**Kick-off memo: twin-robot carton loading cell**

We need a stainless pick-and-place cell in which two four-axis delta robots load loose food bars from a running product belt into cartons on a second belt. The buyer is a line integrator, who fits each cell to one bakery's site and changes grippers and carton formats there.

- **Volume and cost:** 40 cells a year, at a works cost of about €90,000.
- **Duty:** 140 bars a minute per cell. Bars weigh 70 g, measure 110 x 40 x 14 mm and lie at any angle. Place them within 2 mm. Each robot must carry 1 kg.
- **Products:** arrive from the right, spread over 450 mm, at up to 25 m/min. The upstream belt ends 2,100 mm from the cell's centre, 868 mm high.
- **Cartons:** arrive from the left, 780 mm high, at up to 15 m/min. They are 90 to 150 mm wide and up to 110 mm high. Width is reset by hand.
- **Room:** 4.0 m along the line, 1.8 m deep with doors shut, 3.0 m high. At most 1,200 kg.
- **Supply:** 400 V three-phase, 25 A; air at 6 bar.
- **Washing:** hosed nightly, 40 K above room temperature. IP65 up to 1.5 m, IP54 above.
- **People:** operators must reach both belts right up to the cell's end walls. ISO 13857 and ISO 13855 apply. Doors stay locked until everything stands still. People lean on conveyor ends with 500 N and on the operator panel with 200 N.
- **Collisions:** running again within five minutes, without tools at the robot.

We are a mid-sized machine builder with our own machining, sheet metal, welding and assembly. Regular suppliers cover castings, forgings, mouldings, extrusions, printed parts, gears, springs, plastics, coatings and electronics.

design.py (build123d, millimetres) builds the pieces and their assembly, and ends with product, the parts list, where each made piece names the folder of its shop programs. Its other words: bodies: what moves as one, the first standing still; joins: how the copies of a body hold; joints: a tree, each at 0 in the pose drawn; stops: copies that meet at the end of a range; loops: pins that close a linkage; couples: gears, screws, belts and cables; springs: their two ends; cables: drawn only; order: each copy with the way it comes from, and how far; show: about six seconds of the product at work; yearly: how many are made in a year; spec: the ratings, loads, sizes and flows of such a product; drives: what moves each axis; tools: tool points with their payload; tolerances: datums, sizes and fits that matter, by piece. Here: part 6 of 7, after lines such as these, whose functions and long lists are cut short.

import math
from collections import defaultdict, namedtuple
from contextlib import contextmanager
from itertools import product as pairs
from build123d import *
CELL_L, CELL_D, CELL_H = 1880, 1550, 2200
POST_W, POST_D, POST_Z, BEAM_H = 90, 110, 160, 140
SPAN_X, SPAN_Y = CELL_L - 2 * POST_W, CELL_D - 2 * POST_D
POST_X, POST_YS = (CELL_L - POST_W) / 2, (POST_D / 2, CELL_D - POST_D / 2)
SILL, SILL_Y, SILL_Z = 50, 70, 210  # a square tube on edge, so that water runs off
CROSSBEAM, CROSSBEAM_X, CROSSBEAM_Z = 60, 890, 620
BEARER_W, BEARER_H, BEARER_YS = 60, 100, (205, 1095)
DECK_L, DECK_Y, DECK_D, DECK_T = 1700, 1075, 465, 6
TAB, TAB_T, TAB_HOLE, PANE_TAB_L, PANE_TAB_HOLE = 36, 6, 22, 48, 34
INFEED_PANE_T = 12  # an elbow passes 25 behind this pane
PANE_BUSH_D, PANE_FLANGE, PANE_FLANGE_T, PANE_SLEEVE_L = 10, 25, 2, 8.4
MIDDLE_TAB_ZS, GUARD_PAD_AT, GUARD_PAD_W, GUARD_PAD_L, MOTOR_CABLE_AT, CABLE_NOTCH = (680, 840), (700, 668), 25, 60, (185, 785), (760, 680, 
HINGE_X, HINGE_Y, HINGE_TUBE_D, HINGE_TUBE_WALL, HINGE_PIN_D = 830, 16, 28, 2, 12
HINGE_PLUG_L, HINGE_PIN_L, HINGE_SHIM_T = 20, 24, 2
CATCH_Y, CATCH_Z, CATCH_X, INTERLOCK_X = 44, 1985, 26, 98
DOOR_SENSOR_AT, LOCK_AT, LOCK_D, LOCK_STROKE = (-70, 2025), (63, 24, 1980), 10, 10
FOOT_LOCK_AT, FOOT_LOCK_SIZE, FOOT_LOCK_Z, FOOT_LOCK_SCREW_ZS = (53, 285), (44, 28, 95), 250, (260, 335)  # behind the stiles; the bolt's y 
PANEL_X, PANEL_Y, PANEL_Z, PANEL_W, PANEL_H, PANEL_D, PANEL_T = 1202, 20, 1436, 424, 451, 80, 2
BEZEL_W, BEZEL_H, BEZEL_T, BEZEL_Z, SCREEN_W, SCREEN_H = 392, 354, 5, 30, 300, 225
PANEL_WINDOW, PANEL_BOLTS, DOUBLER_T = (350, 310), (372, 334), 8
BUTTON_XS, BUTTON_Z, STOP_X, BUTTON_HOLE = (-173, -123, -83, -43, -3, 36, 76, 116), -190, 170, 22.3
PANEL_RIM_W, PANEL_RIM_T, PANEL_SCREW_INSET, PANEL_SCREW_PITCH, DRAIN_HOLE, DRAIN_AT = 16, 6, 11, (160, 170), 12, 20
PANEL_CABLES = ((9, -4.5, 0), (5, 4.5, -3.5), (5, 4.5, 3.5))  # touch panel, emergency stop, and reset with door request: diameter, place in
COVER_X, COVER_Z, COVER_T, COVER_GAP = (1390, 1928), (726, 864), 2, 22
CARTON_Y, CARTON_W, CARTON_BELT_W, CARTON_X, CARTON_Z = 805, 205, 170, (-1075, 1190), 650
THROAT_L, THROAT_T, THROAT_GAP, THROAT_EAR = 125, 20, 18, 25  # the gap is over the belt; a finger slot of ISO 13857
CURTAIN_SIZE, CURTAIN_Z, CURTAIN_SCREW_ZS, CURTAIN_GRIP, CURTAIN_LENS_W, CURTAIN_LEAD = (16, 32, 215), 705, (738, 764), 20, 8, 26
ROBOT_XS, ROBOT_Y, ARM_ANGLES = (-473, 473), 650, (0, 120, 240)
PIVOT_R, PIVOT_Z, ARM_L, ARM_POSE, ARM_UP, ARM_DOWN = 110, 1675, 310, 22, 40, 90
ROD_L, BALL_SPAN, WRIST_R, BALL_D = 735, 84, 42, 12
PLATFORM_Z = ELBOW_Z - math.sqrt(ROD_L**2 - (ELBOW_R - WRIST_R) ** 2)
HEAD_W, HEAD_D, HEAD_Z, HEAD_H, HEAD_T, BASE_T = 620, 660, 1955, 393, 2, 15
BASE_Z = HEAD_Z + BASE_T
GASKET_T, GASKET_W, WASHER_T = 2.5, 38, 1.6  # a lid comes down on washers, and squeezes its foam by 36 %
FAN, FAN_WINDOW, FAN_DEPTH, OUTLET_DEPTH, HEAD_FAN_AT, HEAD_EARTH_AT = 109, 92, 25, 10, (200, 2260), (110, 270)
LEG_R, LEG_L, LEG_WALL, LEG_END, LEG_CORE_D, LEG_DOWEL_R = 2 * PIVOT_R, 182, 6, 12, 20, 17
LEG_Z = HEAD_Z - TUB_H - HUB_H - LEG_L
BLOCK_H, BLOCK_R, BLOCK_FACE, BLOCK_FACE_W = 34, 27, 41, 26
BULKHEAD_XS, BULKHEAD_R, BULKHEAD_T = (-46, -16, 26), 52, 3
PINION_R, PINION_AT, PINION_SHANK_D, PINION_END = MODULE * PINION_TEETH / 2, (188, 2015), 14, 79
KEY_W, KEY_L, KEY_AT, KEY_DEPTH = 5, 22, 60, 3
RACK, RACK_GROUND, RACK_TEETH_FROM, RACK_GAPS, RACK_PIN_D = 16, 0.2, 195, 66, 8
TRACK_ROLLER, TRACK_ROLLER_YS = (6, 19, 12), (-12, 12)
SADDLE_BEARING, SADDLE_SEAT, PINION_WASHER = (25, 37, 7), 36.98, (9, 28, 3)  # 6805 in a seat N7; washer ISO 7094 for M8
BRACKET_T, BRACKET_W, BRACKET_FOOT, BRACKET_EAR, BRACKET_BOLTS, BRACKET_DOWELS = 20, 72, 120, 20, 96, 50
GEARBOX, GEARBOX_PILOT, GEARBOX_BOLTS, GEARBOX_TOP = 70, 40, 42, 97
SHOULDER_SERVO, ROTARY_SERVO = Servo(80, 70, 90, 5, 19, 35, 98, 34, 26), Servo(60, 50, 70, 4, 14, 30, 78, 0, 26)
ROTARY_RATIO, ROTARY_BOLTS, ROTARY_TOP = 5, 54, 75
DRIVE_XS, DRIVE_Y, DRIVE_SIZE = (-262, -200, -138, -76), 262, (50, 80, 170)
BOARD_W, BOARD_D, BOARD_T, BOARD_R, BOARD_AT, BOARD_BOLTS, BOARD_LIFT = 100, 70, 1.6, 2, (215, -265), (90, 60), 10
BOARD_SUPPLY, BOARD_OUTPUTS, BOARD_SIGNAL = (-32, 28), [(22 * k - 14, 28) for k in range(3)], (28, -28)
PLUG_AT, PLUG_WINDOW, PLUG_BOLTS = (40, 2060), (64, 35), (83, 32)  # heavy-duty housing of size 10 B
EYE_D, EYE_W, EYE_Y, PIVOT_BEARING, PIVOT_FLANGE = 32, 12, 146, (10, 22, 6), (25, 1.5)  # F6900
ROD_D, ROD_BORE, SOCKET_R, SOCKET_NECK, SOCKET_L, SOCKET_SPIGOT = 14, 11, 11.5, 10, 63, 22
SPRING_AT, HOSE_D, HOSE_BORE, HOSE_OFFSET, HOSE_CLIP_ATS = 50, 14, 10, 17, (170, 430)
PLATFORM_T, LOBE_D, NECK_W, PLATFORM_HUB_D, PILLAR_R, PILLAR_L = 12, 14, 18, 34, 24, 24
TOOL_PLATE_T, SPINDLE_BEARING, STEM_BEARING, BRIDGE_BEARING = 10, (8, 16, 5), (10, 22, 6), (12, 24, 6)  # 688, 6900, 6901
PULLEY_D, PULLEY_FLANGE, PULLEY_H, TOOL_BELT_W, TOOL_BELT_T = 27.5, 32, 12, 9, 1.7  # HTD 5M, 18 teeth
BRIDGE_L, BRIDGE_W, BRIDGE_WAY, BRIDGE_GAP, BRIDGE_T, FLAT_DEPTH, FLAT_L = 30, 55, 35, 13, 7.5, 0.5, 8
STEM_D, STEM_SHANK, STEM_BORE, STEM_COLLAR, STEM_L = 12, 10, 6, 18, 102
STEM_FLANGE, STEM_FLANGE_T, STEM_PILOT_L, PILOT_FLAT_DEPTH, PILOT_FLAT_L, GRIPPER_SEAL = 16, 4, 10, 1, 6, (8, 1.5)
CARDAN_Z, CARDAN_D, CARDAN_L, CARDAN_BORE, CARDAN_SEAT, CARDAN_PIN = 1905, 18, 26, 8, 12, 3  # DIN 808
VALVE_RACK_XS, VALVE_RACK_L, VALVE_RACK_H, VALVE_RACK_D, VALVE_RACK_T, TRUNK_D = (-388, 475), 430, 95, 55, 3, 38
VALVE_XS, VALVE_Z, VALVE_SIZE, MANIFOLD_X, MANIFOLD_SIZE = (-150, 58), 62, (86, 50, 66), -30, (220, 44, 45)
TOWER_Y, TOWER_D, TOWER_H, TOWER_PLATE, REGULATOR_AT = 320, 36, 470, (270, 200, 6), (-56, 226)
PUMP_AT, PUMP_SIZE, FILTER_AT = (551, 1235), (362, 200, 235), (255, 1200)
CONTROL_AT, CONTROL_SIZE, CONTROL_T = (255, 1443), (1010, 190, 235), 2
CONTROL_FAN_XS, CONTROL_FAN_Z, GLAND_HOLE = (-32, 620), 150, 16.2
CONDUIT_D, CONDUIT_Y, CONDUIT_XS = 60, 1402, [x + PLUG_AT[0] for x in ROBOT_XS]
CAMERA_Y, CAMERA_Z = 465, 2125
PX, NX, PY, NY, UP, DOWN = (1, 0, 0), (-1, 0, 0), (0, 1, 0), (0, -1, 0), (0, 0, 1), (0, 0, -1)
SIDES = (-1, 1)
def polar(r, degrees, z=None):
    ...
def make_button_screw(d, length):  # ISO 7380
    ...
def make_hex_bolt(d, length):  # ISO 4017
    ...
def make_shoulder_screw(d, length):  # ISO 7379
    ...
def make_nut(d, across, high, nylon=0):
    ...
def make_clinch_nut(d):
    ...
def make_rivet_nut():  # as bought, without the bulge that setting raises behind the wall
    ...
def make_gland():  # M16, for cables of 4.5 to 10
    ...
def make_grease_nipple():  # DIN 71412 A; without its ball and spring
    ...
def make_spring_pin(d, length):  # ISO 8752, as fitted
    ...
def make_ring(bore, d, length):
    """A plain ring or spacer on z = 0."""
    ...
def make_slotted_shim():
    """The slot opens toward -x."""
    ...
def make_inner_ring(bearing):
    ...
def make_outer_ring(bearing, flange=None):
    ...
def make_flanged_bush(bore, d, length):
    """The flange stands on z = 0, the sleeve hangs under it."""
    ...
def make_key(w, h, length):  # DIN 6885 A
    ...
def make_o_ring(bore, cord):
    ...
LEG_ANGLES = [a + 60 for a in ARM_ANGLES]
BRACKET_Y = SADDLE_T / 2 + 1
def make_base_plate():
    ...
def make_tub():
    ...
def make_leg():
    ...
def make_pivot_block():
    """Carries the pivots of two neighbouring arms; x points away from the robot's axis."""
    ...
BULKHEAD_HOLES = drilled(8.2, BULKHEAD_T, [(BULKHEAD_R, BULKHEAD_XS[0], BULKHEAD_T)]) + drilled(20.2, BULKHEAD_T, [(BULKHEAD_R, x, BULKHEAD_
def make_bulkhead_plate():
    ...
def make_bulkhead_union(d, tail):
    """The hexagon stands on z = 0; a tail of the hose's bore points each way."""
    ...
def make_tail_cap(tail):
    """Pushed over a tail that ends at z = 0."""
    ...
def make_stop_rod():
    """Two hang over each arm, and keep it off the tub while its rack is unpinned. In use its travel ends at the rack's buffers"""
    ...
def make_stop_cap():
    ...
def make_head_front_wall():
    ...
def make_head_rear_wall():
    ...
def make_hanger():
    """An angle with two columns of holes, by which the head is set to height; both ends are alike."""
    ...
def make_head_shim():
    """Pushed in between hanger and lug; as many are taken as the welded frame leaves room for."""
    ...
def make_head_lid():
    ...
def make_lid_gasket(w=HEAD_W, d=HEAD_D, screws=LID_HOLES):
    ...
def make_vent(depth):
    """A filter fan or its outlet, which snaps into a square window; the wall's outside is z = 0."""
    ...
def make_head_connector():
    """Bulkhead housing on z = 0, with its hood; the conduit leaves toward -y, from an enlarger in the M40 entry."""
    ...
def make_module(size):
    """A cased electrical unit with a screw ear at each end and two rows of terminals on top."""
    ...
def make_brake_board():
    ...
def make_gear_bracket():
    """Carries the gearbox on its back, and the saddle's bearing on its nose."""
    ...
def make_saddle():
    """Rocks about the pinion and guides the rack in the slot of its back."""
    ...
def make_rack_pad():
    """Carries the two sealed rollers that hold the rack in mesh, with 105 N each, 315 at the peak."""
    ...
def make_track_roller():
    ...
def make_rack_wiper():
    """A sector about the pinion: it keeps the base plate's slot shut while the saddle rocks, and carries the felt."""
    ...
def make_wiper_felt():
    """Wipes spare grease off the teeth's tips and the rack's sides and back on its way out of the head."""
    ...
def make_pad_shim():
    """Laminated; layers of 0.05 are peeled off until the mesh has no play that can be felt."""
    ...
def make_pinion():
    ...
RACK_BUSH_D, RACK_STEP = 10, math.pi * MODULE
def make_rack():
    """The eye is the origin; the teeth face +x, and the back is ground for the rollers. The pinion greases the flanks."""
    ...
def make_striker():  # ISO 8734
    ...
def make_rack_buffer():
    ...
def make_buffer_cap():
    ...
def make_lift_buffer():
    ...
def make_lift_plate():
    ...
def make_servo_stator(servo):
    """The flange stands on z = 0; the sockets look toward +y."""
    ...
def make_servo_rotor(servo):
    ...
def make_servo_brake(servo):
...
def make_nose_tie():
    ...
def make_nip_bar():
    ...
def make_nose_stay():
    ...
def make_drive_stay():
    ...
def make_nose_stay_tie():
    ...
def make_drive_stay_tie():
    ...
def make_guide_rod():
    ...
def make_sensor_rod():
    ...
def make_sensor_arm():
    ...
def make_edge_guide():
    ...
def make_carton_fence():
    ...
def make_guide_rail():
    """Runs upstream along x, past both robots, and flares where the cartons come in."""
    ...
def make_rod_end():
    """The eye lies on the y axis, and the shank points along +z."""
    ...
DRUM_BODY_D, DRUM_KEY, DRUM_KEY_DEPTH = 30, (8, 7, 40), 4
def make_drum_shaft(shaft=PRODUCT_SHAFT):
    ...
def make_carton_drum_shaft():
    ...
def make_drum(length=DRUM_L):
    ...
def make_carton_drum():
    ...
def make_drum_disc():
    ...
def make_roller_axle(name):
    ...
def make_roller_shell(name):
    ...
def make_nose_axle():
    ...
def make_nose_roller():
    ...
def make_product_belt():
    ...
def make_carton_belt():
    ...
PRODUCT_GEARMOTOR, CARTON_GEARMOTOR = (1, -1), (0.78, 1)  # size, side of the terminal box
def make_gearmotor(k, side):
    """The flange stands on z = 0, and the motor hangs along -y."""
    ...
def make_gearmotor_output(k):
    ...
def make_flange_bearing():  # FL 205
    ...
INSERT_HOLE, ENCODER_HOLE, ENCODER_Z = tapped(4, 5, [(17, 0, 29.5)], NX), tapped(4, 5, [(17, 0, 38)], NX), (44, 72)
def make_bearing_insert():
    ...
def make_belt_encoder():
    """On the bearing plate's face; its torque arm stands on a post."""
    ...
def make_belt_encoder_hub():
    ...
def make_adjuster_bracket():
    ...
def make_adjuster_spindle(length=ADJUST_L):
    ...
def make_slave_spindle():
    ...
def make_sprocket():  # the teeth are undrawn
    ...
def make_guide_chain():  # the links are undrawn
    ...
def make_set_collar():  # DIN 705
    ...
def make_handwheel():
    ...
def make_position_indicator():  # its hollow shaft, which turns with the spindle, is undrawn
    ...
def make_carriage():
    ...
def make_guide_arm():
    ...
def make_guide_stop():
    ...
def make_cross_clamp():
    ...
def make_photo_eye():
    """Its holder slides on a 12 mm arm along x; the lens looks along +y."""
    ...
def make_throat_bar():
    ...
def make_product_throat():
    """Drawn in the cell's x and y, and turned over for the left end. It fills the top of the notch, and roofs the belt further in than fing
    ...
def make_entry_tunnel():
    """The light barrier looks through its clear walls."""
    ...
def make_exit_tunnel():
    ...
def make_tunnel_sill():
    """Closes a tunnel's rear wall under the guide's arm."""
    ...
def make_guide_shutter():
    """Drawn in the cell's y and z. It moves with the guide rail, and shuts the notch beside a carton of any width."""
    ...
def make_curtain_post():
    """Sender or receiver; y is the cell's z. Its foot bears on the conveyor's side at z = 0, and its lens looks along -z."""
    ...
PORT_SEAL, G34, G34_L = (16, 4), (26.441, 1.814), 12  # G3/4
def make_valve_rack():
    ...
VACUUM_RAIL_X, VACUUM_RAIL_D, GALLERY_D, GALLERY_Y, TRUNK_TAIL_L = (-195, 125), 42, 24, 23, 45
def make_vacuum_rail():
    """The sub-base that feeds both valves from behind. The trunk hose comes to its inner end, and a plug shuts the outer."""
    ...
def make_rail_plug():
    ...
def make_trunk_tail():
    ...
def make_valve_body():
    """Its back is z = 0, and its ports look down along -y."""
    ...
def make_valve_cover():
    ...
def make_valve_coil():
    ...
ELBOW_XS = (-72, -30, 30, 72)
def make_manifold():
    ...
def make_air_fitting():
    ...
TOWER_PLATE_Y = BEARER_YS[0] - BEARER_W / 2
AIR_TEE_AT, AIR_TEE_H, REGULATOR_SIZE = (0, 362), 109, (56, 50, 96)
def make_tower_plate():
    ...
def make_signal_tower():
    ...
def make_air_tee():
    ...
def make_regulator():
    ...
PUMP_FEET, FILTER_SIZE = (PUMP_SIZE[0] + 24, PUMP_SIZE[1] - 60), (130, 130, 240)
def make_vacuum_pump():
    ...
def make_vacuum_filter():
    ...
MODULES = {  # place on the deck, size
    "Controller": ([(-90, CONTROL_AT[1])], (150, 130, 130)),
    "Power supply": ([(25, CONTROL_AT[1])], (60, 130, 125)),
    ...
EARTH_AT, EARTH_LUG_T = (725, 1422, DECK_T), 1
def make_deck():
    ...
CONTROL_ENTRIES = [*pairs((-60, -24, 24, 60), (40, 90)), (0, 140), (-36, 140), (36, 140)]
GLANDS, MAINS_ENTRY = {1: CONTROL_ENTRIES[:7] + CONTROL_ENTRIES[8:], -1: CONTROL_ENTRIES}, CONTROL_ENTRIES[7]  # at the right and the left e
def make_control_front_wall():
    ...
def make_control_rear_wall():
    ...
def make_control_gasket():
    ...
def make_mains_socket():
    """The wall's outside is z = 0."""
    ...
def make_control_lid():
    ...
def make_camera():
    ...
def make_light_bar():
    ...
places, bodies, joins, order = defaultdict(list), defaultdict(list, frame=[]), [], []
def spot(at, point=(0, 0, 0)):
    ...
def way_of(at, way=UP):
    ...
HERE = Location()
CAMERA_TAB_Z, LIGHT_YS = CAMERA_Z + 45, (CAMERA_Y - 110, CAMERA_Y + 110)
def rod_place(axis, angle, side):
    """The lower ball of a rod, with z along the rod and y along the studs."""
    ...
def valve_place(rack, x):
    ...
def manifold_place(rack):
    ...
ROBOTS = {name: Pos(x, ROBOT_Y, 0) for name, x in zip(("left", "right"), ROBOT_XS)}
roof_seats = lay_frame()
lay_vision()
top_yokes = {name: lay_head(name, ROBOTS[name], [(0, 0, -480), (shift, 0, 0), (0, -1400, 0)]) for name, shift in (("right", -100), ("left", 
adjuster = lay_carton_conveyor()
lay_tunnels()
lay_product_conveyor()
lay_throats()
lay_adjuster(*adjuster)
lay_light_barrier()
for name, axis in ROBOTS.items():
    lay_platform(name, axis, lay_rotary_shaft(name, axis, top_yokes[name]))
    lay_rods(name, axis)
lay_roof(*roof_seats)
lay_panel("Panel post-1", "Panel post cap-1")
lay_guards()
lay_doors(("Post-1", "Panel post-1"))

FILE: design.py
# ================================================================ cables and hoses
# 400 V 25 A, three phases and earth, from the line's lockable isolator, in 4 mm2: mains socket > filter and 25 A breaker > a 6 A breaker
#   for the power supply, and > contactors 1 and 2 in series. Behind them a 20 A breaker feeds both heads in 2.5 mm2 (8 A each; junction
#   box with 10 A fuses, conduit, head connector, four servo drives of 3 A, peak 9 A, a power and a feedback cable to each motor), and a
#   6 A breaker, in 0.75 mm2, two inverters (belt motors, 1.2 and 0.7 A) and contactor 3 (vacuum pump, 2.7 A).
# 24 V 20 A, from the power supply's protected outputs: controller 2.5 A; panel 1.5 A; camera and lights 0.9 A; manifolds, with the
#   valve coils, signal tower and pressure switch on their fieldbus ports, 1.5 A; both belt encoders, light barrier, door locks, contactors
#   and fan 1.9 A; both light curtains 0.4 A; and each head 3.7 A, by its junction box and conduit: the drives' logic, the fan, and the
#   brake board, whose three outputs lift the shoulder brakes on the drives' signal, or by its buttons when the lid is off.
# Earth: mains socket > stud on the deck, which is welded to the frame; each power cable has its own earth core, and each head its stud.
# Stop circuit: emergency stop, interlock, foot lock and door sensor, in two channels > safety relay > safe torque off and contactors 1 and 2.
#   The relay never re-arms by itself: with the doors bolted and the contactors' mirror contacts shut, the key switch resets it, by a cable
#   of its own from the panel. Two more cores of that cable bring the door button's request. The relay passes it to the controller, which
#   ends the cycle and reports standstill by the same lead; then the relay opens, and one second later its delayed output lifts both bolts.
#   Each light curtain has its own two-channel input on the relay; one cable brings 24 V to its receiver and takes both outputs back, and a
#   link feeds its sender. It mutes only the beams that a carton of the taught outline shades. On any other shadow the relay has the
#   controller brake robots and belts at once, and opens after 0.125 s (stop category 1); the key switch resets it.
#   Start and Stop go by the touch panel to the controller, which starts nothing until the relay reports that it is armed.
#   In a head, 400 V, bus, 24 V and safe torque off each run from the connector to the fourth drive, and on from drive to drive.
# Air, 6 bar: regulator > tee > manifolds > each valve's pilot and its blow-off port. Vacuum: pump > filter > valve > bulkhead > inlet >
#   stem > cups; switched off, the valve joins the cups to the blow-off. A robot's second valve is spare.
# Each entry is one cable with all its cores. The panel's three run through the right end beam and the post, and the grommets seal round each.
cables = []
BLACK, GREY, ORANGE, GREEN, CLEAR_HOSE, PALE_HOSE = "black rubber", "#7d8688 plastic", "#e07820 plastic", "#3c9a4a plastic", "#dfe3de plastic", "#c4dad6 plastic"
EARTH, SAFETY = "#7fb82e plastic", "#e8c81e plastic"
DECK_Z, PLATE_Z = CELL_H + DECK_T, CELL_H + TOWER_PLATE[2]


def cable(d, finish, *through):
    cables.append({"d": d, "finish": finish, "through": [[body, spot(HERE, tuple(point)), way_of(HERE, tuple(Vector(way).normalized()))] for body, point, way in through]})


def lay(d, finish, *corners, at=HERE):
    """A fixed cable in straight runs, bent round each corner at a radius of 3.2 diameters."""
    corners = [Vector(spot(at, tuple(q))) for q in corners]
    corners = [q for q, before in zip(corners, [None, *corners]) if before is None or (q - before).length > 0.01]
    ways = [(b - a).normalized() for a, b in zip(corners, corners[1:])]
    through = [(corners[0], ways[0])]
    for corner, before, after in zip(corners[1:], ways, ways[1:]):
        reach = 3.2 * d * math.tan(math.radians(before.get_angle(after) / 2))
        through += [(corner - before * reach, before), (corner + after * reach, after)] * (reach > 0.5)
    cable(d, finish, *[("frame", *q) for q in through + [(corners[-1], ways[-1])]])


def hang(d, finish, start, points, end, at=HERE):
    """A free loop through points; start and end are the ways in which it leaves and arrives."""
    points = [Vector(spot(at, tuple(q))) for q in points]
    ways = [way_of(at, start), *[(b - a).normalized() + (c - b).normalized() for a, b, c in zip(points, points[1:], points[2:])], way_of(at, end)]
    cable(d, finish, *[("frame", *q) for q in zip(points, ways)])


def level(point, z):
    return (*tuple(point)[:2], z)


def arch(d, finish, a, b, z, at=HERE):
    lay(d, finish, a, level(a, z), level(b, z), b, at=at)


def terminal(piece, row, k=0, x=0):
    """A terminal on top of a unit on the deck; row is -1 in front and 1 behind."""
    spots, size = MODULES[piece]
    return spots[k][0] + x, spots[k][1] + row * (size[1] / 2 - 12), DECK_Z + size[2]


def entry(side, k, d, to, z):
    """The corners from a terminal, over the units at height z, out through a gland of the control box."""
    y, high = CONTROL_ENTRIES[k]
    wall, y = CONTROL_AT[0] + side * CONTROL_SIZE[0] / 2, CONTROL_AT[1] + side * y
    inside = wall - side * (10 + 3.3 * d)
    return [to, level(to, DECK_Z + z), (inside, y, DECK_Z + z), (inside, y, DECK_Z + high), (wall + side * (27 + 3.3 * d), y, DECK_Z + high)]


def wire_head(n, axis):
    drive = lambda k, row, x=0, y=0: (DRIVE_XS[k] + x, DRIVE_Y + row * (DRIVE_SIZE[1] / 2 - 12) + y, BASE_Z + DRIVE_SIZE[2])
    board = lambda x, y: (BOARD_AT[0] + x, BOARD_AT[1] + y, BASE_Z + BOARD_LIFT + BOARD_T + 7.7)
    top = HEAD_Z + HEAD_H
    over = lambda a, b, z: [level(a, z), *[(BOARD_AT[0], 50, z)] * (a[1] > 0 > b[1] and a[0] > 0), level(b, z), b]  # round the first rack, which rises to the lid
    motors = [Rot(0, 0, a) * Pos(PINION_AT[0], BRACKET_Y + BRACKET_T + GEARBOX / 2, PINION_AT[1] + GEARBOX_TOP) * Rot(0, 0, 90) for a in ARM_ANGLES]
    for k, motor in enumerate([*motors, Pos(0, 0, BASE_Z) * ROTARY_MOTOR]):
        servo, number = (SHOULDER_SERVO, (2, 0, 1)[k]) if k < 3 else (ROTARY_SERVO, 3)
        out = servo.flange / 2
        leads = [(8, ORANGE, out + 16, servo.stator_l - 16, drive(number, -1, -10), top - 26), (6, GREEN, out + 10, servo.stator_l + servo.brake_l + 12, drive(number, -1, 10), top - 16)]
        if servo.brake_l:
            leads.append((4, BLACK, out + 10, servo.stator_l + servo.brake_l / 2, board(*BOARD_OUTPUTS[k]), top - 34))
        for (d, finish, y, z, end, high), bend in zip(leads, (out + 44, out + 31, out + 24)):
            rise = spot(motor, (0, bend, z))
            lay(d, finish, spot(motor, (0, y, z)), rise, *over(rise, end, high), at=axis)
    socket = lambda x: (PLUG_AT[0] + x, HEAD_D / 2 - 12, PLUG_AT[1])
    chained = ((0, 5, GREEN, -12), (-9, 4, SAFETY, -18), (9, 4, GREY, 19))  # bus, safe torque off and 24 V: contact, diameter, colour, terminal
    feeds = [(-18, 9, ORANGE, drive(3, 1, 11)), (18, 6, BLACK, board(*BOARD_SUPPLY)), *[(x, d, finish, drive(3, 1, at, 3)) for x, d, finish, at in chained]]
    for k, (x, d, finish, end) in enumerate(feeds):
        foot = (PLUG_AT[0] + x, HEAD_D / 2 - 50, PLUG_AT[1])
        lay(d, finish, socket(x), foot, *over(foot, end, top - 42 - 8 * k), at=axis)
    fan, earth = (HEAD_FAN_AT[0] - FAN_WINDOW / 2 + 0.1, HEAD_D / 2 - 14, HEAD_FAN_AT[1]), (*HEAD_EARTH_AT, BASE_Z + EARTH_LUG_T + 4)
    for x, d, finish, z, end in ((26, 3, BLACK, 10, [(PLUG_AT[0] + 26, 296, fan[2]), (125, 296, fan[2]), (135, *fan[1:]), fan]), (26, 4, EARTH, -10, [level(earth, PLUG_AT[1] - 10), earth])):
        lay(d, finish, level(socket(x), PLUG_AT[1] + z), (PLUG_AT[0] + x, 296, PLUG_AT[1] + z), *end, at=axis)
    for k in range(3):
        arch(8, ORANGE, drive(k, 1, 4), drive(k + 1, 1, -4), BASE_Z + DRIVE_SIZE[2] + 30, axis)
        for j, (_, d, finish, at) in enumerate(chained):
            arch(d, finish, drive(k, 1, at, 3), drive(k + 1, 1, at, -3), BASE_Z + DRIVE_SIZE[2] + 40 + 6 * j, axis)
    arch(5, GREY, drive(0, 1, -4), board(*BOARD_SIGNAL), top - 9, axis)
    x, y, z = spot(axis, (PLUG_AT[0], HEAD_D / 2 + 44, PLUG_AT[1] - 50))
    r = (CONDUIT_Y - y) / 2
    turn = [("frame", (x, y + r + q[0], HEAD_Z + q[1]), (0, -q[1], q[0])) for q in (polar(r, a) for a in range(180, 361, 45))]
    cable(CONDUIT_D, "#e6dcc0 plastic", ("frame", (x, y, z), DOWN), *turn, ("frame", (x, CONDUIT_Y, DECK_Z), UP))

def plumb_robot(n, axis, rack):
    x0 = axis.position.X
    bulkhead = axis * Rot(0, 0, LEG_ANGLES[2]) * Pos(LEG_R, 0, LEG_Z - BLOCK_H - BULKHEAD_T)
    (air, above), (vacuum, over) = [(spot(bulkhead, hole.at), 1.6 * round(hole.d)) for hole in BULKHEAD_HOLES[:2]]
    valves, manifold = [valve_place(rack, x) for x in VALVE_XS], manifold_place(rack)
    port = spot(valves[0], (-14, -VALVE_SIZE[2] / 2 - 18, VALVE_SIZE[1] / 2))
    hang(16, CLEAR_HOSE, DOWN, [port, level(port, 2080), (x0 - 50, 230, 1925), (x0 + 40, 315, 1865), (x0 + 112, 385, 1795), level(vacuum, vacuum[2] + over)], DOWN)
    port = spot(manifold, (27, -MANIFOLD_SIZE[1] / 2, 10))
    hang(6, BLACK, NY, [port, (port[0], 142, port[2] - 40), (port[0], 142, 2080), (x0 + 20, 250, 1935), (x0 + 70, 350, 1835), level(air, air[2] + above)], DOWN)
    rod, tail = rod_place(axis, 0, 1), places["Hose tail"][n == "right"]
    clips = [(f"{n} rod 1b", spot(rod, (0, HOSE_OFFSET, z)), way_of(rod, DOWN)) for z in HOSE_CLIP_ATS[::-1]]
    cable(
        HOSE_D, CLEAR_HOSE, ("frame", level(vacuum, vacuum[2] - 33), DOWN), ("frame", (x0 + 205, 470, 1518), (0.8, 0.6, 0)),
        (f"{n} rod 1b", spot(rod, (60, -100, 560)), way_of(rod, (0, 0.2, 1))), (f"{n} rod 1b", spot(rod, (50, -35, 625)), way_of(rod, (-0.2, 1, 0))),
        (f"{n} rod 1b", spot(rod, (20, 24, 555)), way_of(rod, (-0.3, 0, -1))), *clips,
        (f"{n} platform", (x0 + 105, ROBOT_Y + 120, PLATFORM_Z + 40), (-0.25, 0.15, -1)), (f"{n} platform", spot(tail, (0, 0, 16)), way_of(tail, DOWN)),
    )
    fittings = [spot(manifold, (x, 0, MANIFOLD_SIZE[2] + 16)) for x in ELBOW_XS]
    for k, valve in enumerate(valves):
        for fitting, x in zip(fittings[2 * k:], (-30, 22)):
            pilot = spot(valve, (x, VALVE_SIZE[2] / 2 + 4, VALVE_SIZE[1] / 2))
            hang(6, BLACK, UP, [fitting, ((fitting[0] + pilot[0]) / 2, (fitting[1] + pilot[1]) / 2, fitting[2] + 26), pilot], DOWN)
        coil, out = spot(valve, (VALVE_SIZE[0] / 2 + 68, 22, VALVE_SIZE[1] / 2)), spot(manifold, (80 * k + 20, -MANIFOLD_SIZE[1] / 2, 30))
        lay(4, BLACK, coil, level(coil, out[2]), (out[0], coil[1], out[2]), out)
    s, inner = math.copysign(1, rack), VACUUM_RAIL_X[rack < 0]
    end = spot(manifold, (-s * MANIFOLD_SIZE[0] / 2, 0, 20))
    lay(10, PALE_HOSE, (s * 52, AIR_TEE_AT[1], end[2]), (s * 95, AIR_TEE_AT[1], end[2]), (s * 130, end[1], end[2]), end)
    rail = (rack + inner - s * TRUNK_TAIL_L, TOWER_PLATE_Y + VALVE_RACK_T + GALLERY_Y, CELL_H + VALVE_Z)
    (x, y), outlet = FILTER_AT, DECK_Z + FILTER_SIZE[2] + 78
    feed = [(x - FILTER_SIZE[0] / 2, y, rail[2]), (-82, y, rail[2])] if s < 0 else [(x - 110, y, outlet), (10, y, outlet), (10, y, rail[2]), (82, 900, rail[2])]
    lay(TRUNK_D, PALE_HOSE, *feed, (s * 82, rail[1], rail[2]), rail)


def wire_control_box():
    """From unit to unit: diameter, colour, and both terminals."""
    socket = (CONTROL_AT[0] + CONTROL_SIZE[0] / 2 - 16, CONTROL_AT[1] + MAINS_ENTRY[0], DECK_Z + MAINS_ENTRY[1])
    supply = terminal("Mains filter", 1)
    lay(12, BLACK, supply, level(supply, DECK_Z + 180), (704, socket[1], DECK_Z + 180), (704, *socket[1:]), socket)
    earth = (*EARTH_AT[:2], DECK_Z + EARTH_LUG_T + 4)
    lay(4, EARTH, (*socket[:2], socket[2] - 8), (earth[0], socket[1], socket[2] - 8), (earth[0], socket[1], DECK_Z + 40), level(earth, DECK_Z + 40), earth)
    leads = [
        (12, BLACK, ("Mains filter", -1), ("Contactor", -1, 0)), (12, BLACK, ("Mains filter", -1, 0, 14), ("Branch breaker", -1, 0)), (12, BLACK, ("Contactor", 1, 0), ("Contactor", -1, 1)),
        (12, BLACK, ("Contactor", 1, 1), ("Head breaker", -1)), (12, BLACK, ("Contactor", 1, 1, 12), ("Branch breaker", -1, 1)), (7, BLACK, ("Branch breaker", 1, 0), ("Power supply", -1)),
        (10, ORANGE, ("Head breaker", 1, 0, 8), ("Junction box", -1, 1)), (7, BLACK, ("Branch breaker", 1, 1, -12), ("Contactor", -1, 2)), (6, GREY, ("Power supply", 1, 0, -10), ("Junction box", 1, 1, 20)),
        *[(7, BLACK, ("Branch breaker", 1, 1, 12 * k), ("Inverter", -1, k)) for k in (0, 1)], *[(4, GREY, ("Safety relay", 1, 0, 12 * k), ("Contactor", 1, k, -12)) for k in (0, 1)],
        (5, GREY, ("Power supply", 1), ("Controller", 1, 0, 50)), (4, GREY, ("Power supply", 1, 0, 14), ("Safety relay", 1, 0, -12)), (4, GREY, ("Controller", 1, 0, 30), ("Contactor", 1, 2, 12)),
        (6, GREEN, ("Controller", -1, 0, 60), ("Junction box", 1, 1)), *[(4, GREEN, ("Controller", -1, 0, 48 - 10 * k), ("Inverter", -1, k, 16)) for k in (0, 1)],
        (6, SAFETY, ("Safety relay", -1, 0, 12), ("Junction box", -1, 1, -20)), *[(4, GREY, ("Safety relay", -1, 0, 6 - 12 * k), ("Inverter", -1, k, -16)) for k in (0, 1)],
        (5, SAFETY, ("Safety relay", 1, 0, -6), ("Controller", 1, 0, 62)),
    ]
    for k, (d, finish, a, b) in enumerate(leads):
        arch(d, finish, terminal(*a), terminal(*b), DECK_Z + 156 + 3 * k)
    supply, fan = terminal("Power supply", 1, 0, 22), (CONTROL_FAN_XS[0] + FAN_WINDOW / 2 - 0.1, CONTROL_AT[1] + 80, DECK_Z + CONTROL_FAN_Z + 15)
    lay(3, BLACK, supply, level(supply, fan[2]), (supply[0], *fan[1:]), fan)


def wire_cell():
    left = lambda k, d, *to: entry(-1, k, d, terminal(*to), 170 + 6 * k)
    right = lambda k, d, *to: entry(1, k, d, terminal(*to), 170 + 6 * k)
    drop, under, roof = BEARER_YS[1] - 60, CARTON_Z - 22, CELL_H + 14
    for k, d, finish, source, to in (
        (2, 10, ORANGE, ("Head breaker", 1, 0, -8), (1,)), (3, 6, GREEN, ("Controller", 1, 0, -20), (-1,)),
        (8, 6, SAFETY, ("Safety relay", -1, 0, -12), (-1, 0, 20)), (9, 6, GREY, ("Power supply", 1, 0, -20), (1, 0, 20)),
    ):
        out, end = left(k, d, *source), terminal("Junction box", *to)
        lay(d, finish, *out, level(out[-1], DECK_Z + 190), level(end, DECK_Z + 190), end)
    out = left(0, 9, "Inverter", 1, 0)
    hung = [(-835, 140, roof), (-833, 135, 1890), (-805, 130, 1600), (-830, 130, 1390), (-848, 130, 1200), (-845, *MOTOR_CABLE_AT), (-1200, *MOTOR_CABLE_AT), (-1300, 190, 700), (-1415, 190, 625), (-1415, 146, 625)]
    lay(9, BLACK, *out, (-835, out[-1][1], out[-1][2]), (-835, 1300, roof), *hung)
    eyes = [spot(at, (0, 0, -68)) for at in places["Photo eye"]]
    carton_encoder, encoder = [spot(at, (0, -29, sum(ENCODER_Z) / 2)) for at in places["Belt encoder"]]
    beside = (MOTOR_CABLE_AT[0] - 9, MOTOR_CABLE_AT[1])
    along = [(-822, 1020, 608), (-822, 516, 629), (-822, 325, 622), (-822, 215, 661), (-815, beside[0], 730), (-815, *beside), (-1190, *beside), (-1260, 200, 715)]
    sensors = [(1, [*along, (-1260, encoder[1], 715), level(encoder, 715), encoder]), *[(4 + k, [level(eye, under), eye]) for k, eye in enumerate(eyes)]]
    for n, (k, end) in enumerate(sensors):
        out, x, y = left(k, 6, "Controller", 1, 0, -60 + 10 * n), -800 - 8 * n, 1230
        bend = (out[-1][0] - 13 - 10 * n, out[-1][1], out[-1][2])
        lay(6, GREY, *out[:-1], bend, (bend[0], 1320 - 10 * n, roof), (x, 1320 - 10 * n, roof), (x, drop, roof), (x, drop, 2075), (x, y, 2075), (x, y, under), *end)
    out = left(6, 6, "Safety relay", -1)
    lay(6, GREY, *out, (out[-1][0], 1120, roof), (140, drop, roof), (140, drop, 2040), (140, 110, 2040), (140, 30, 1990), (INTERLOCK_X + 18, 30, 1990))
    x, y, z = SPAN_X / 2 - 12, POST_D + 12, SILL_Z - 20
    foot = (-FOOT_LOCK_SIZE[0], FOOT_LOCK_AT[0], FOOT_LOCK_Z + 15)
    behind_sill = [(x, y, z), (-65, y, z), (-65, y, foot[2]), (-65, *foot[1:]), foot]
    lay(5, GREY, (INTERLOCK_X + 18, 30, 1975), (150, 30, 1975), (150, y, 2075), (x, y, 2075), *behind_sill)
    x, z = DOOR_SENSOR_AT
    lay(4, GREY, (x + 19, CATCH_Y - 5, z), (10, CATCH_Y - 5, z), (30, CATCH_Y - 5, 2010), (INTERLOCK_X - 48, CATCH_Y - 5, 2010))
    back = lambda k, x: spot(manifold_place(VALVE_RACK_XS[k]), (x, MANIFOLD_SIZE[1] / 2, 30))
    out, port = left(7, 6, "Controller", -1, 0, -50), back(0, 40)
    lay(6, GREEN, *out, (out[-1][0], 1300, port[2]), (-147, 1200, port[2]), (-147, 290, port[2]), (port[0], 290, port[2]), port)
    for d, port, y, onward in (
        (6, back(0, 60), 275, [(back(1, -60)[0], 275, port[2]), back(1, -60)]),
        (4, back(0, 75), 262, [(-45, 262, port[2]), (-45, TOWER_Y, PLATE_Z + 20), (-TOWER_D / 2 - 4, TOWER_Y, PLATE_Z + 20)]),
        (4, back(0, 90), 250, [(REGULATOR_AT[0] - 22, 250, port[2]), (REGULATOR_AT[0] - 22, 244, PLATE_Z + REGULATOR_SIZE[2] - 14)]),
    ):
        lay(d, GREY, port, (port[0], y, port[2]), *onward)
    outlet = (REGULATOR_AT[0] + REGULATOR_SIZE[0] / 2 + 12, REGULATOR_AT[1], PLATE_Z + 50)
    lay(8, PALE_HOSE, outlet, (40, *outlet[1:]), (40, AIR_TEE_AT[1], outlet[2]), (7, AIR_TEE_AT[1], outlet[2]))
    lay(TRUNK_D, PALE_HOSE, (FILTER_AT[0] + FILTER_SIZE[0] / 2, FILTER_AT[1], DECK_Z + 150), (PUMP_AT[0] - PUMP_SIZE[0] / 2, FILTER_AT[1], DECK_Z + 150))

    out = right(0, 9, "Contactor", 1, 2)
    lay(9, BLACK, *out, (out[-1][0], 1315, out[-1][2]), (PUMP_AT[0] + PUMP_SIZE[0] / 2, 1315, out[-1][2]))
    beam, side, y, z = CELL_H - BEAM_H / 2, PANEL_X - PANEL_WINDOW[0] / 2 + 1, PANEL_Y + PANEL_D - 14, PANEL_Z + BUTTON_Z
    door, key, stop = [PANEL_X + x for x in (BUTTON_XS[0], BUTTON_XS[-1], STOP_X)]
    runs = (  # gland, terminal, colour, how far into the panel, and the way on from there
        (1, ("Controller", -1, 0, 10), GREY, side, []),
        (6, ("Safety relay", 1, 0, 6), GREY, side - 14, [(side - 14, y, PANEL_Z - 40), (side - 14, y, z), (stop, y, z), (stop, PANEL_Y + 44.5, z)]),
        (9, ("Safety relay", 1, 0, 16), SAFETY, side - 8, [(side - 8, y, PANEL_Z - 40), (side - 8, y, z + 7), (key, y, z + 7), (key, PANEL_Y + 42, z + 7)]),
    )
    for (d, u, w), (k, source, finish, reach, inside) in zip(PANEL_CABLES, runs):
        out = right(k, d, *source)
        down = [(BEAM_ENTRY_Y + u, out[-1][2]), (BEAM_ENTRY_Y + u, beam - u), (PANEL_ARM_Y + u, beam - u), (PANEL_ARM_Y + u, PANEL_Z + w)]
        lay(d, finish, *out, *[(POST_X + w, *q) for q in down], (reach, *down[-1]), *inside)
    lay(4, SAFETY, (key, PANEL_Y + 42, z - 7), (key, y - 6, z - 7), (door, y - 6, z - 7), (door, PANEL_Y + 42, z - 7))
    for x, side in pairs(BUTTON_XS, SIDES):
        button = (PANEL_X + x + 4 * side, PANEL_Y + 42, PANEL_Z + BUTTON_Z)
        lay(2.5, GREY, button, (button[0], PANEL_Y + 53, button[2]), (PANEL_X + 0.9 * x + 4 * side, PANEL_Y + 53, PANEL_Z + BEZEL_Z - PANEL_WINDOW[1] / 2 + 1))
    hung = SPAN_X / 2 - TAB_HOLE
    ends = [[(hung - 37, CAMERA_Y, roof), (hung - 37, CAMERA_Y, CAMERA_Z), (hung - 20, CAMERA_Y, CAMERA_Z)], *[[(hung, y + 55, roof), (hung, y + 55, CAMERA_TAB_Z)] for y in LIGHT_YS]]
    for n, end in enumerate(ends):
        out, x = right(2 + n, 5, "Controller", -1, 0, -30 + 10 * n), 806 + 8 * n
        lay(5, GREY, *out[:-1], (x, *out[-1][1:]), (x, 1250, roof), *end)
    out, x = right(5, 9, "Inverter", 1, 1), 834
    lay(9, BLACK, *out[:-1], (x, *out[-1][1:]), (x, 1200, roof), (x, drop, roof), (x, drop, 2075), (x, 1400, 2075), (x, 1400, under), (x, 770, under), (x, 770, 690), (960, 770, 690), (975, 770, 640), (1020, 709, 640), (1074, 709, 640))
    out, x = right(8, 6, "Controller", 1, 0, -30), 844
    through = [(x, 786, under), (x, 786, 700), (1000, 786, 700), (1060, 786, under), (carton_encoder[0], 786, under), level(carton_encoder, under), carton_encoder]
    lay(6, GREY, *out[:-1], (x, *out[-1][1:]), (x, 1200, roof), (x, drop, roof), (x, drop, 2075), (x, 1400, 2075), (x, 1400, under), *through)


def wire_curtains():
    """Each lead comes down beside the encoder's; each link passes under the carton conveyor."""
    drop, under, roof, low, high = BEARER_YS[1] - 60, CARTON_Z - 22, CELL_H + 14, CARTON_Z + 18, CURTAIN_Z + 15
    front, rear, back = CARTON_Y - CURTAIN_LEAD, CARTON_Y + CARTON_W + CURTAIN_LEAD, CARTON_Y + CARTON_W + CURTAIN_SIZE[1]
    for s, bend, y in ((-1, -340, 1230), (1, 860, 1400)):
        out, x, post, inside = entry(s, 10, 6, terminal("Safety relay", -1, 0, 18 * s), 185), s * 824, s * CURTAIN_X, s * (CROSSBEAM_X - CROSSBEAM / 2 - 7)
        over = [(bend, *out[-1][1:]), (bend, 1290, roof), *[(x, 1290, roof)] * (s < 0), (x, drop, roof), (x, drop, 2075), (x, y, 2075)]
        lay(6, GREY, *out[:-1], *over, (x, y, high), (x, back + 50, high), (post, back + 50, high), (post, back, high))
        loop = [(post, rear, low), (post, back + 30, low), (inside, back + 30, low), (inside, back + 30, under), (inside, front, under), (inside, front, low), (post, front, low)]
        lay(5, GREY, (post, rear, CURTAIN_Z), *loop, (post, front, CURTAIN_Z))


for (name, axis), rack in zip(ROBOTS.items(), VALVE_RACK_XS):
    wire_head(name, axis)
    plumb_robot(name, axis, rack)
wire_control_box()
wire_cell()
wire_curtains()


def move_to(n, x, y, z, turn):
    move = {f"{n} rotation": turn}
    for k, a in enumerate(ARM_ANGLES):
        wrist = Vector(x, y, PLATFORM_Z + z - PIVOT_Z).rotate(Axis.Z, -a) + Vector(WRIST_R - PIVOT_R, 0)
        along = (wrist.length**2 + ARM_L**2 - ROD_L**2) / (2 * ARM_L)
        raised = math.atan2(wrist.Z, wrist.X) + math.acos(along / math.hypot(wrist.X, wrist.Z))
        move[f"{n} {k + 1} shoulder"] = round(ARM_POSE - math.degrees(raised), 1)
    return move


# Products come from the right and cartons from the left. Pick, lift, turn, and lower into a carton; the robots work half a cycle apart.
CYCLE = [(60, -220, -20, -95), (30, -220, -89, -95), (0, -220, -20, -95), (40, 215, -20, 95), (60, 215, -130, 95), (80, 215, -20, 95)]
show = [
    {"move": {**move_to("left", *CYCLE[k % 6]), **move_to("right", *CYCLE[(k + 3) % 6]), "product drum": -30 * (k + 1), "carton drum": 20 * (k + 1)}, "seconds": 0.7 if k % 3 == 0 else 0.35}
    for k in range(12)
]
show.append({"move": {**move_to("left", 0, 0, 0, 0), **move_to("right", 0, 0, 0, 0), "product drum": -405, "carton drum": 270}, "seconds": 0.6})


def copies(piece, shape):
    return [at * shape for at in places[piece]]


if __name__ == "__main__":
    assembly = Compound(children=[
        *copies("Post", make_post()),  # Post
        *copies("Foot plate", make_foot_plate()),  # Foot plate
        *copies("Post cap", make_post_cap()),  # Post cap
        *copies("End beam", make_end_beam()),  # End beam
        *copies("End rail", make_end_rail()),  # End rail
        *copies("Crossbeam", make_crossbeam()),  # Crossbeam
        *copies("Guard pad", make_guard_pad()),  # Guard pad
        *copies("Tab", make_tab()),  # Tab
        *copies("Pane tab", make_pane_tab()),  # Pane tab
        *copies("Stay lug", make_stay_lug()),  # Stay lug
        *copies("Conveyor lug", make_conveyor_lug()),  # Conveyor lug
        *copies("Upright", make_upright()),  # Upright
        *copies("Rail gusset", make_rail_gusset()),  # Rail gusset
        *copies("Sensor rod", make_sensor_rod()),  # Sensor rod
        *copies("Trestle", make_trestle()),  # Trestle
        *copies("Hinge pad", make_hinge_pad()),  # Hinge pad
        *copies("Panel post", make_panel_post()),  # Panel post
        *copies("Panel post cap", make_panel_post_cap()),  # Panel post cap
        *copies("Trestle leg", make_trestle_leg()),  # Trestle leg
        *copies("Panel pad", make_panel_pad()),  # Panel pad
        *copies("Camera lug", make_camera_lug()),  # Camera lug
        *copies("Long beam", make_long_beam()),  # Long beam
        *copies("Sill", make_sill()),  # Sill
        *copies("Catch plate", make_catch_plate()),  # Catch plate
        *copies("Foot lock plate", make_foot_lock_plate()),  # Foot lock plate
        *copies("Bearer", make_bearer()),  # Bearer
        *copies("Head lug", make_head_lug()),  # Head lug
        *copies("Tower plate", make_tower_plate()),  # Tower plate
        *copies("Valve rack", make_valve_rack()),  # Valve rack
        *copies("Clinch nut M5", make_clinch_nut(5)),  # Clinch nut M5
        *copies("Deck", make_deck()),  # Deck
        *copies("Control front wall", make_control_front_wall()),  # Control front wall
        *copies("Control rear wall", make_control_rear_wall()),  # Control rear wall
        *copies("Foot", make_foot()),  # Foot
        *copies("Camera", make_camera()),  # Camera
        *copies("Light bar", make_light_bar()),  # Light bar
        *copies("Base plate", make_base_plate()),  # Base plate
        *copies("Gear bracket", make_gear_bracket()),  # Gear bracket
        *copies("Gearbox case", make_gearbox_case()),  # Gearbox case
        *copies("Gearbox output", make_gearbox_output()),  # Gearbox output
        *copies("Gearbox input", make_gearbox_input(SHOULDER_SERVO, GEARBOX_TOP - 16)),  # Gearbox input
        *copies("Saddle bearing inner ring", make_inner_ring(SADDLE_BEARING)),  # Saddle bearing inner ring
        *copies("Saddle bearing outer ring", make_outer_ring(SADDLE_BEARING)),  # Saddle bearing outer ring
        *copies("Saddle", make_saddle()),  # Saddle
        *copies("Grease nipple", make_grease_nipple()),  # Grease nipple
        *copies("Pinion", make_pinion()),  # Pinion
        *copies("Pinion washer", make_ring(*PINION_WASHER)),  # Pinion washer
        *copies("Pinion key", make_key(KEY_W, KEY_W, KEY_L)),  # Pinion key
        *copies("Shoulder motor stator", make_servo_stator(SHOULDER_SERVO)),  # Shoulder motor stator
        *copies("Shoulder motor rotor", make_servo_rotor(SHOULDER_SERVO)),  # Shoulder motor rotor
        *copies("Shoulder motor encoder", make_servo_encoder(SHOULDER_SERVO)),  # Shoulder motor encoder
        *copies("Shoulder motor brake", make_servo_brake(SHOULDER_SERVO)),  # Shoulder motor brake
        *copies("Tub", make_tub()),  # Tub
        *copies("Stop rod", make_stop_rod()),  # Stop rod
        *copies("Stop cap", make_stop_cap()),  # Stop cap
        *copies("Leg", make_leg()),  # Leg
        *copies("Pivot block", make_pivot_block()),  # Pivot block
        *copies("Upper arm", make_upper_arm()),  # Upper arm
        *copies("Pivot bearing inner ring", make_inner_ring(PIVOT_BEARING)),  # Pivot bearing inner ring
        *copies("Pivot bearing outer ring", make_outer_ring(PIVOT_BEARING, PIVOT_FLANGE)),  # Pivot bearing outer ring
        *copies("Ball stud", make_ball_stud()),  # Ball stud
        *copies("Pivot spacer", make_ring(PIVOT_BEARING[0] + 0.1, 13.5, PIVOT_SPACER_L)),  # Pivot spacer
        *copies("Pivot screw", make_shoulder_screw(PIVOT_BEARING[0], PIVOT_SHOULDER)),  # Pivot screw
        *copies("Rack", make_rack()),  # Rack
        *copies("Rack bush", make_ring(RACK_PIN_D + 0.01, RACK_BUSH_D, RACK)),  # Rack bush
        *copies("Rack buffer", make_rack_buffer()),  # Rack buffer
        *copies("Buffer cap", make_buffer_cap()),  # Buffer cap
        *copies("Lift buffer", make_lift_buffer()),  # Lift buffer
        *copies("Lift plate", make_lift_plate()),  # Lift plate
        *copies("Striker", make_striker()),  # Striker
        *copies("Rack pin", make_shoulder_screw(RACK_PIN_D, RACK_PIN_L)),  # Rack pin
        *copies("Washer M6", make_ring(6.4, 12, WASHER_T)),  # Washer M6
        *copies("Lock nut M6", make_nut(6, 10, 5.2, 1.8)),  # Lock nut M6
        *copies("Pad shim", make_pad_shim()),  # Pad shim
        *copies("Rack pad", make_rack_pad()),  # Rack pad
        *copies("Track roller ring", make_inner_ring(TRACK_ROLLER)),  # Track roller ring
        *copies("Track roller", make_track_roller()),  # Track roller
        *copies("Rack wiper", make_rack_wiper()),  # Rack wiper
        *copies("Wiper felt", make_wiper_felt()),  # Wiper felt
        *copies("Bulkhead plate", make_bulkhead_plate()),  # Bulkhead plate
        *copies("Air union", make_bulkhead_union(8, 4)),  # Air union
        *copies("Air union nut", make_nut(8, 11, 4)),  # Air union nut
        *copies("Air cap", make_tail_cap(4)),  # Air cap
        *copies("Vacuum union", make_bulkhead_union(20, HOSE_BORE)),  # Vacuum union
        *copies("Vacuum union nut", make_nut(20, 24, 8)),  # Vacuum union nut
        *copies("Vacuum cap", make_tail_cap(HOSE_BORE)),  # Vacuum cap
        *copies("Rotary gearbox case", make_rotary_gearbox_case()),  # Rotary gearbox case
        *copies("Rotary gearbox output", make_rotary_gearbox_output()),  # Rotary gearbox output
        *copies("Rotary gearbox input", make_gearbox_input(ROTARY_SERVO, ROTARY_TOP - 14)),  # Rotary gearbox input
        *copies("Cardan yoke", make_cardan_yoke()),  # Cardan yoke
        *copies("Cardan cross", make_cardan_cross()),  # Cardan cross
        *copies("Spring pin", make_spring_pin(CARDAN_PIN, CARDAN_D)),  # Spring pin
        *copies("Rotary motor stator", make_servo_stator(ROTARY_SERVO)),  # Rotary motor stator
        *copies("Rotary motor rotor", make_servo_rotor(ROTARY_SERVO)),  # Rotary motor rotor
        *copies("Rotary motor encoder", make_servo_encoder(ROTARY_SERVO)),  # Rotary motor encoder
        *copies("Servo drive", make_module(DRIVE_SIZE)),  # Servo drive
        *copies("Board spacer", make_ring(3.2, 6, BOARD_LIFT)),  # Board spacer
        *copies("Brake board", make_brake_board()),  # Brake board
        *copies("Earth lug", make_ring(6.4, 12, EARTH_LUG_T)),  # Earth lug
        *copies("Earth stud", make_hex_bolt(6, 10)),  # Earth stud
        *copies("Head front wall", make_head_front_wall()),  # Head front wall
        *copies("Head rear wall", make_head_rear_wall()),  # Head rear wall
        *copies("Hanger", make_hanger()),  # Hanger
        *copies("Clinch nut M4", make_clinch_nut(4)),  # Clinch nut M4
        *copies("Head connector", make_head_connector()),  # Head connector
        *copies("Filter fan", make_vent(FAN_DEPTH)),  # Filter fan
        *copies("Outlet filter", make_vent(OUTLET_DEPTH)),  # Outlet filter
        *copies("Head lid", make_head_lid()),  # Head lid
        *copies("Lid gasket", make_lid_gasket()),  # Lid gasket
        *copies("Head shim", make_head_shim()),  # Head shim
        *copies("Slotted shim", make_slotted_shim()),  # Slotted shim
        *copies("Washer M8", make_ring(8.4, 16, WASHER_T)),  # Washer M8
        *copies("Carton side", make_carton_side()),  # Carton side
        *copies("Carton bearing plate", make_carton_bearing_plate()),  # Carton bearing plate
        *copies("Carton gearmotor", make_gearmotor(*CARTON_GEARMOTOR)),  # Carton gearmotor
        *copies("Carton gearmotor output", make_gearmotor_output(CARTON_GEARMOTOR[0])),  # Carton gearmotor output

        *copies("Carton drum shaft", make_carton_drum_shaft()),  # Carton drum shaft
        *copies("Drum disc", make_drum_disc()),  # Drum disc
        *copies("Carton drum", make_carton_drum()),  # Carton drum
        *copies("Drum key", make_key(*DRUM_KEY)),  # Drum key
        *copies("Flange bearing", make_flange_bearing()),  # Flange bearing
        *copies("Bearing insert", make_bearing_insert()),  # Bearing insert
        *copies("Lock nut M10", make_nut(10, 16, 8.4, 3)),  # Lock nut M10
        *copies("Carton bed", make_carton_bed()),  # Carton bed
        *copies("Carton fence", make_carton_fence()),  # Carton fence
        *copies("Tail roller axle", make_roller_axle("Tail roller")),  # Tail roller axle
        *copies("Tail roller", make_roller_shell("Tail roller")),  # Tail roller
        *copies("Adjuster bush", make_flanged_bush(*ADJUST_BUSH)),  # Adjuster bush
        *copies("Guide rod", make_guide_rod()),  # Guide rod
        *copies("Carriage", make_carriage()),  # Carriage
        *copies("Guide arm", make_guide_arm()),  # Guide arm
        *copies("Guide rail", make_guide_rail()),  # Guide rail
        *copies("Guide stop", make_guide_stop()),  # Guide stop
        *copies("Carton belt", make_carton_belt()),  # Carton belt
        *copies("Bed", make_bed()),  # Bed
        *copies("Side rail", make_side_rail()),  # Side rail
        *copies("Edge guide", make_edge_guide()),  # Edge guide
        *copies("Nip bar", make_nip_bar()),  # Nip bar
        *copies("Nose bed", make_nose_bed()),  # Nose bed
        *copies("Nose plate", make_nose_plate()),  # Nose plate
        *copies("Nose rib", make_nose_rib()),  # Nose rib
        *copies("Jack lug", make_jack_lug()),  # Jack lug
        *copies("Jack block", make_jack_block()),  # Jack block
        *copies("Nose cheek", make_nose_cheek()),  # Nose cheek
        *copies("Nut M8", make_nut(8, 13, 6.8)),  # Nut M8
        *copies("Nose tie", make_nose_tie()),  # Nose tie
        *copies("Tension roller axle", make_roller_axle("Tension roller")),  # Tension roller axle
        *copies("Tension roller", make_roller_shell("Tension roller")),  # Tension roller
        *copies("Nose roller axle", make_nose_axle()),  # Nose roller axle
        *copies("Nose roller", make_nose_roller()),  # Nose roller
        *copies("Tie bar", make_tie_bar()),  # Tie bar
        *copies("Return roller axle", make_roller_axle("Return roller")),  # Return roller axle
        *copies("Return roller", make_roller_shell("Return roller")),  # Return roller
        *copies("Bearing plate", make_bearing_plate()),  # Bearing plate
        *copies("Product gearmotor", make_gearmotor(*PRODUCT_GEARMOTOR)),  # Product gearmotor
        *copies("Product gearmotor output", make_gearmotor_output(PRODUCT_GEARMOTOR[0])),  # Product gearmotor output
        *copies("Drum shaft", make_drum_shaft()),  # Drum shaft
        *copies("Drum", make_drum()),  # Drum
        *copies("Belt encoder", make_belt_encoder()),  # Belt encoder
        *copies("Belt encoder hub", make_belt_encoder_hub()),  # Belt encoder hub
        *copies("Nose stay", make_nose_stay()),  # Nose stay
        *copies("Nose stay tie", make_nose_stay_tie()),  # Nose stay tie
        *copies("Thin nut M12", make_nut(12, 18, 6)),  # Thin nut M12
        *copies("Rod end", make_rod_end()),  # Rod end
        *copies("Drive stay", make_drive_stay()),  # Drive stay
        *copies("Drive stay tie", make_drive_stay_tie()),  # Drive stay tie
        *copies("Cover spacer", make_ring(6.4, 14, COVER_GAP)),  # Cover spacer
        *copies("Nose cover", make_nose_cover()),  # Nose cover
        *copies("Nose floor", make_nose_floor()),  # Nose floor
        *copies("Product belt", make_product_belt()),  # Product belt
        *copies("Adjuster bracket", make_adjuster_bracket()),  # Adjuster bracket
        *copies("Set collar", make_set_collar()),  # Set collar
        *copies("Adjuster spindle", make_adjuster_spindle()),  # Adjuster spindle
        *copies("Slave spindle", make_slave_spindle()),  # Slave spindle
        *copies("Sprocket", make_sprocket()),  # Sprocket
        *copies("Guide chain", make_guide_chain()),  # Guide chain
        *copies("Position indicator", make_position_indicator()),  # Position indicator
        *copies("Handwheel", make_handwheel()),  # Handwheel
        *copies("Cross clamp", make_cross_clamp()),  # Cross clamp
        *copies("Sensor arm", make_sensor_arm()),  # Sensor arm
        *copies("Photo eye", make_photo_eye()),  # Photo eye
        *copies("Shaft bar", make_shaft_bar()),  # Shaft bar
        *copies("Shaft sleeve", make_shaft_sleeve()),  # Shaft sleeve
        *copies("Shaft piston", make_shaft_piston()),  # Shaft piston
        *copies("Shaft tube", make_shaft_tube()),  # Shaft tube
        *copies("Shaft plug", make_shaft_plug()),  # Shaft plug
        *copies("Tool plate", make_tool_plate()),  # Tool plate
        *copies("Stem bearing inner ring", make_inner_ring(STEM_BEARING)),  # Stem bearing inner ring
        *copies("Stem bearing outer ring", make_outer_ring(STEM_BEARING)),  # Stem bearing outer ring
        *copies("Bridge bearing inner ring", make_inner_ring(BRIDGE_BEARING)),  # Bridge bearing inner ring
        *copies("Bridge bearing outer ring", make_outer_ring(BRIDGE_BEARING)),  # Bridge bearing outer ring
        *copies("Stem bridge", make_stem_bridge()),  # Stem bridge
        *copies("Tool stem", make_tool_stem()),  # Tool stem
        *copies("Stem pulley", make_pulley(STEM_D, 0)),  # Stem pulley
        *copies("Stem spacer", make_ring(STEM_D + 0.1, 15, BRIDGE_GAP + PULLEY_Z)),  # Stem spacer
        *copies("Stem seal", make_o_ring(SEAL_GROOVE, SEAL_CORD)),  # Stem seal
        *copies("Vacuum inlet", make_vacuum_inlet()),  # Vacuum inlet
        *copies("Hose tail", make_hose_tail()),  # Hose tail
        *copies("Spindle bearing inner ring", make_inner_ring(SPINDLE_BEARING)),  # Spindle bearing inner ring
        *copies("Spindle bearing outer ring", make_outer_ring(SPINDLE_BEARING)),  # Spindle bearing outer ring
        *copies("Spindle", make_spindle()),  # Spindle
        *copies("Pillar", make_ring(4.3, 8, PILLAR_L)),  # Pillar
        *copies("Platform", make_platform()),  # Platform
        *copies("Spindle pulley", make_pulley(SPINDLE_BEARING[0], PULLEY_H - 1)),  # Spindle pulley
        *copies("Tool belt", make_tool_belt()),  # Tool belt
        *copies("Cup bar", make_cup_bar()),  # Cup bar
        *copies("Gripper seal", make_o_ring(*GRIPPER_SEAL)),  # Gripper seal
        *copies("Suction cup", make_suction_cup()),  # Suction cup
        *copies("Rod tube", make_ring(ROD_BORE, ROD_D, ROD_L - 2 * SOCKET_L)),  # Rod tube
        *copies("Socket", make_socket()),  # Socket
        *copies("Liner", make_liner()),  # Liner
        *copies("Spring anchor", make_spring_anchor()),  # Spring anchor
        *copies("Hose clip", make_hose_clip()),  # Hose clip
        *copies("Rod spring", make_rod_spring()),  # Rod spring
        *copies("Vacuum rail", make_vacuum_rail()),  # Vacuum rail
        *copies("Rail plug", make_rail_plug()),  # Rail plug
        *copies("Trunk tail", make_trunk_tail()),  # Trunk tail
        *copies("Port seal", make_o_ring(*PORT_SEAL)),  # Port seal
        *copies("Valve body", make_valve_body()),  # Valve body
        *copies("Valve cover", make_valve_cover()),  # Valve cover
        *copies("Valve coil", make_valve_coil()),  # Valve coil
        *copies("Manifold", make_manifold()),  # Manifold
        *copies("Air fitting", make_air_fitting()),  # Air fitting
        *copies("Air tee", make_air_tee()),  # Air tee
        *copies("Signal tower", make_signal_tower()),  # Signal tower
        *copies("Lock nut M8", make_nut(8, 13, 6.8, 2.4)),  # Lock nut M8
        *copies("Tower nut", make_nut(16, 24, 8)),  # Tower nut
        *copies("Regulator", make_regulator()),  # Regulator
        *copies("Vacuum pump", make_vacuum_pump()),  # Vacuum pump
        *copies("Controller", make_module(MODULES["Controller"][1])),  # Controller
        *copies("Power supply", make_module(MODULES["Power supply"][1])),  # Power supply
        *copies("Safety relay", make_module(MODULES["Safety relay"][1])),  # Safety relay
        *copies("Branch breaker", make_module(MODULES["Branch breaker"][1])),  # Branch breaker
        *copies("Head breaker", make_module(MODULES["Head breaker"][1])),  # Head breaker
        *copies("Contactor", make_module(MODULES["Contactor"][1])),  # Contactor
        *copies("Mains filter", make_module(MODULES["Mains filter"][1])),  # Mains filter
        *copies("Junction box", make_module(MODULES["Junction box"][1])),  # Junction box
        *copies("Inverter", make_module(MODULES["Inverter"][1])),  # Inverter
        *copies("Vacuum filter", make_vacuum_filter()),  # Vacuum filter
        *copies("Cable gland", make_gland()),  # Cable gland
        *copies("Gland nut", make_nut(16, 19, 3)),  # Gland nut
        *copies("Mains socket", make_mains_socket()),  # Mains socket
        *copies("Button ring", make_ring(22, 30, 6)),  # Button ring
        *copies("Beam plug", make_grommet(0)),  # Beam plug
        *copies("Beam grommet", make_cable_grommet()),  # Beam grommet
        *copies("Control lid", make_control_lid()),  # Control lid
        *copies("Control gasket", make_control_gasket()),  # Control gasket
        *copies("Cap plug", make_grommet(0, DRAW_HOLE)),  # Cap plug
        *copies("Panel arm", make_panel_arm()),  # Panel arm
        *copies("Panel case", make_panel_case()),  # Panel case
        *copies("Panel doubler", make_panel_doubler()),  # Panel doubler
        *copies("Panel rim", make_panel_rim()),  # Panel rim
        *copies("Drain plug", make_grommet(2, DRAIN_HOLE, PANEL_T)),  # Drain plug
        *copies("Case grommet", make_cable_grommet(PANEL_T)),  # Case grommet
        *copies("Touch panel", make_touch_panel()),  # Touch panel
        *copies("Screen", make_screen()),  # Screen
        *copies("Push button", make_button()),  # Push button
        *copies("Door button", make_button()),  # Door button
        *copies("Start button", make_button()),  # Start button
        *copies("Stop button", make_button()),  # Stop button
        *copies("Key switch", make_button(key=True)),  # Key switch
        *copies("Stop collar", make_ring(22.3, 60, 1.5)),  # Stop collar
        *copies("Emergency stop", make_emergency_stop()),  # Emergency stop
        *copies("Panel back", make_panel_back()),  # Panel back
        *copies("Panel gasket", make_panel_gasket()),  # Panel gasket
        *copies("Upper guard", make_upper_guard()),  # Upper guard
        *copies("Infeed guard", make_infeed_guard()),  # Infeed guard
        *copies("Middle guard", make_middle_guard()),  # Middle guard
        *copies("Lower guard", make_lower_guard()),  # Lower guard
        *copies("Rear guard", make_rear_guard()),  # Rear guard
        *copies("Lower rear guard", make_lower_rear_guard()),  # Lower rear guard
        *copies("Pane bush", make_pane_bush()),  # Pane bush
        *copies("Long pane bush", make_pane_bush(INFEED_PANE_T)),  # Long pane bush
        *copies("Pane sleeve", make_ring(6.4, PANE_BUSH_D, PANE_SLEEVE_L)),  # Pane sleeve
        *copies("Door catch", make_door_catch()),  # Door catch
        *copies("Door sensor", make_door_catch(CATCH_T - 1)),  # Door sensor
        *copies("Interlock", make_interlock()),  # Interlock
        *copies("Interlock bolt", make_interlock_bolt()),  # Interlock bolt
        *copies("Foot lock", make_foot_lock()),  # Foot lock
        *copies("Foot lock bolt", make_interlock_bolt()),  # Foot lock bolt
        *copies("Hinge tube", make_hinge_tube()),  # Hinge tube
        *copies("Hinge pin", make_hinge_pin()),  # Hinge pin
        *copies("Door stop", make_door_stop()),  # Door stop
        *copies("Door pane", make_door_pane()),  # Door pane
        *copies("Door stile", make_door_stile()),  # Door stile
        *copies("Lock stile", make_lock_stile()),  # Lock stile
        *copies("Lock tongue", make_lock_tongue()),  # Lock tongue
        *copies("Rivet nut", make_rivet_nut()),  # Rivet nut
        *copies("Door lap", make_door_lap()),  # Door lap
        *copies("Door shoe", make_door_shoe()),  # Door shoe
        *copies("Handle plate", make_handle_plate()),  # Handle plate
        *copies("Handle", make_handle()),  # Handle
        *copies("Hinge shim", make_ring(HINGE_PIN_D + 0.1, 18, HINGE_SHIM_T)),  # Hinge shim
        *copies("Hinge block", make_hinge_block()),  # Hinge block
        *copies("Hinge bush", make_flanged_bush(*HINGE_BUSH)),  # Hinge bush
        *copies("Interlock tag", make_interlock_tag()),  # Interlock tag
        *copies("Door tag", make_door_tag()),  # Door tag
        *copies("Throat bar", make_throat_bar()),  # Throat bar
        *copies("Product throat", make_product_throat()),  # Product throat
        *copies("Throat bush", make_pane_bush(THROAT_T)),  # Throat bush
        *copies("Entry tunnel", make_entry_tunnel()),  # Entry tunnel
        *copies("Exit tunnel", make_exit_tunnel()),  # Exit tunnel
        *copies("Tunnel sill", make_tunnel_sill()),  # Tunnel sill
        *copies("Guide shutter", make_guide_shutter()),  # Guide shutter
        *copies("Curtain sender", make_curtain_post()),  # Curtain sender
        *copies("Curtain receiver", make_curtain_post()),  # Curtain receiver
        *copies("Button screw M3x6", make_button_screw(3, 6)),  # Button screw M3x6
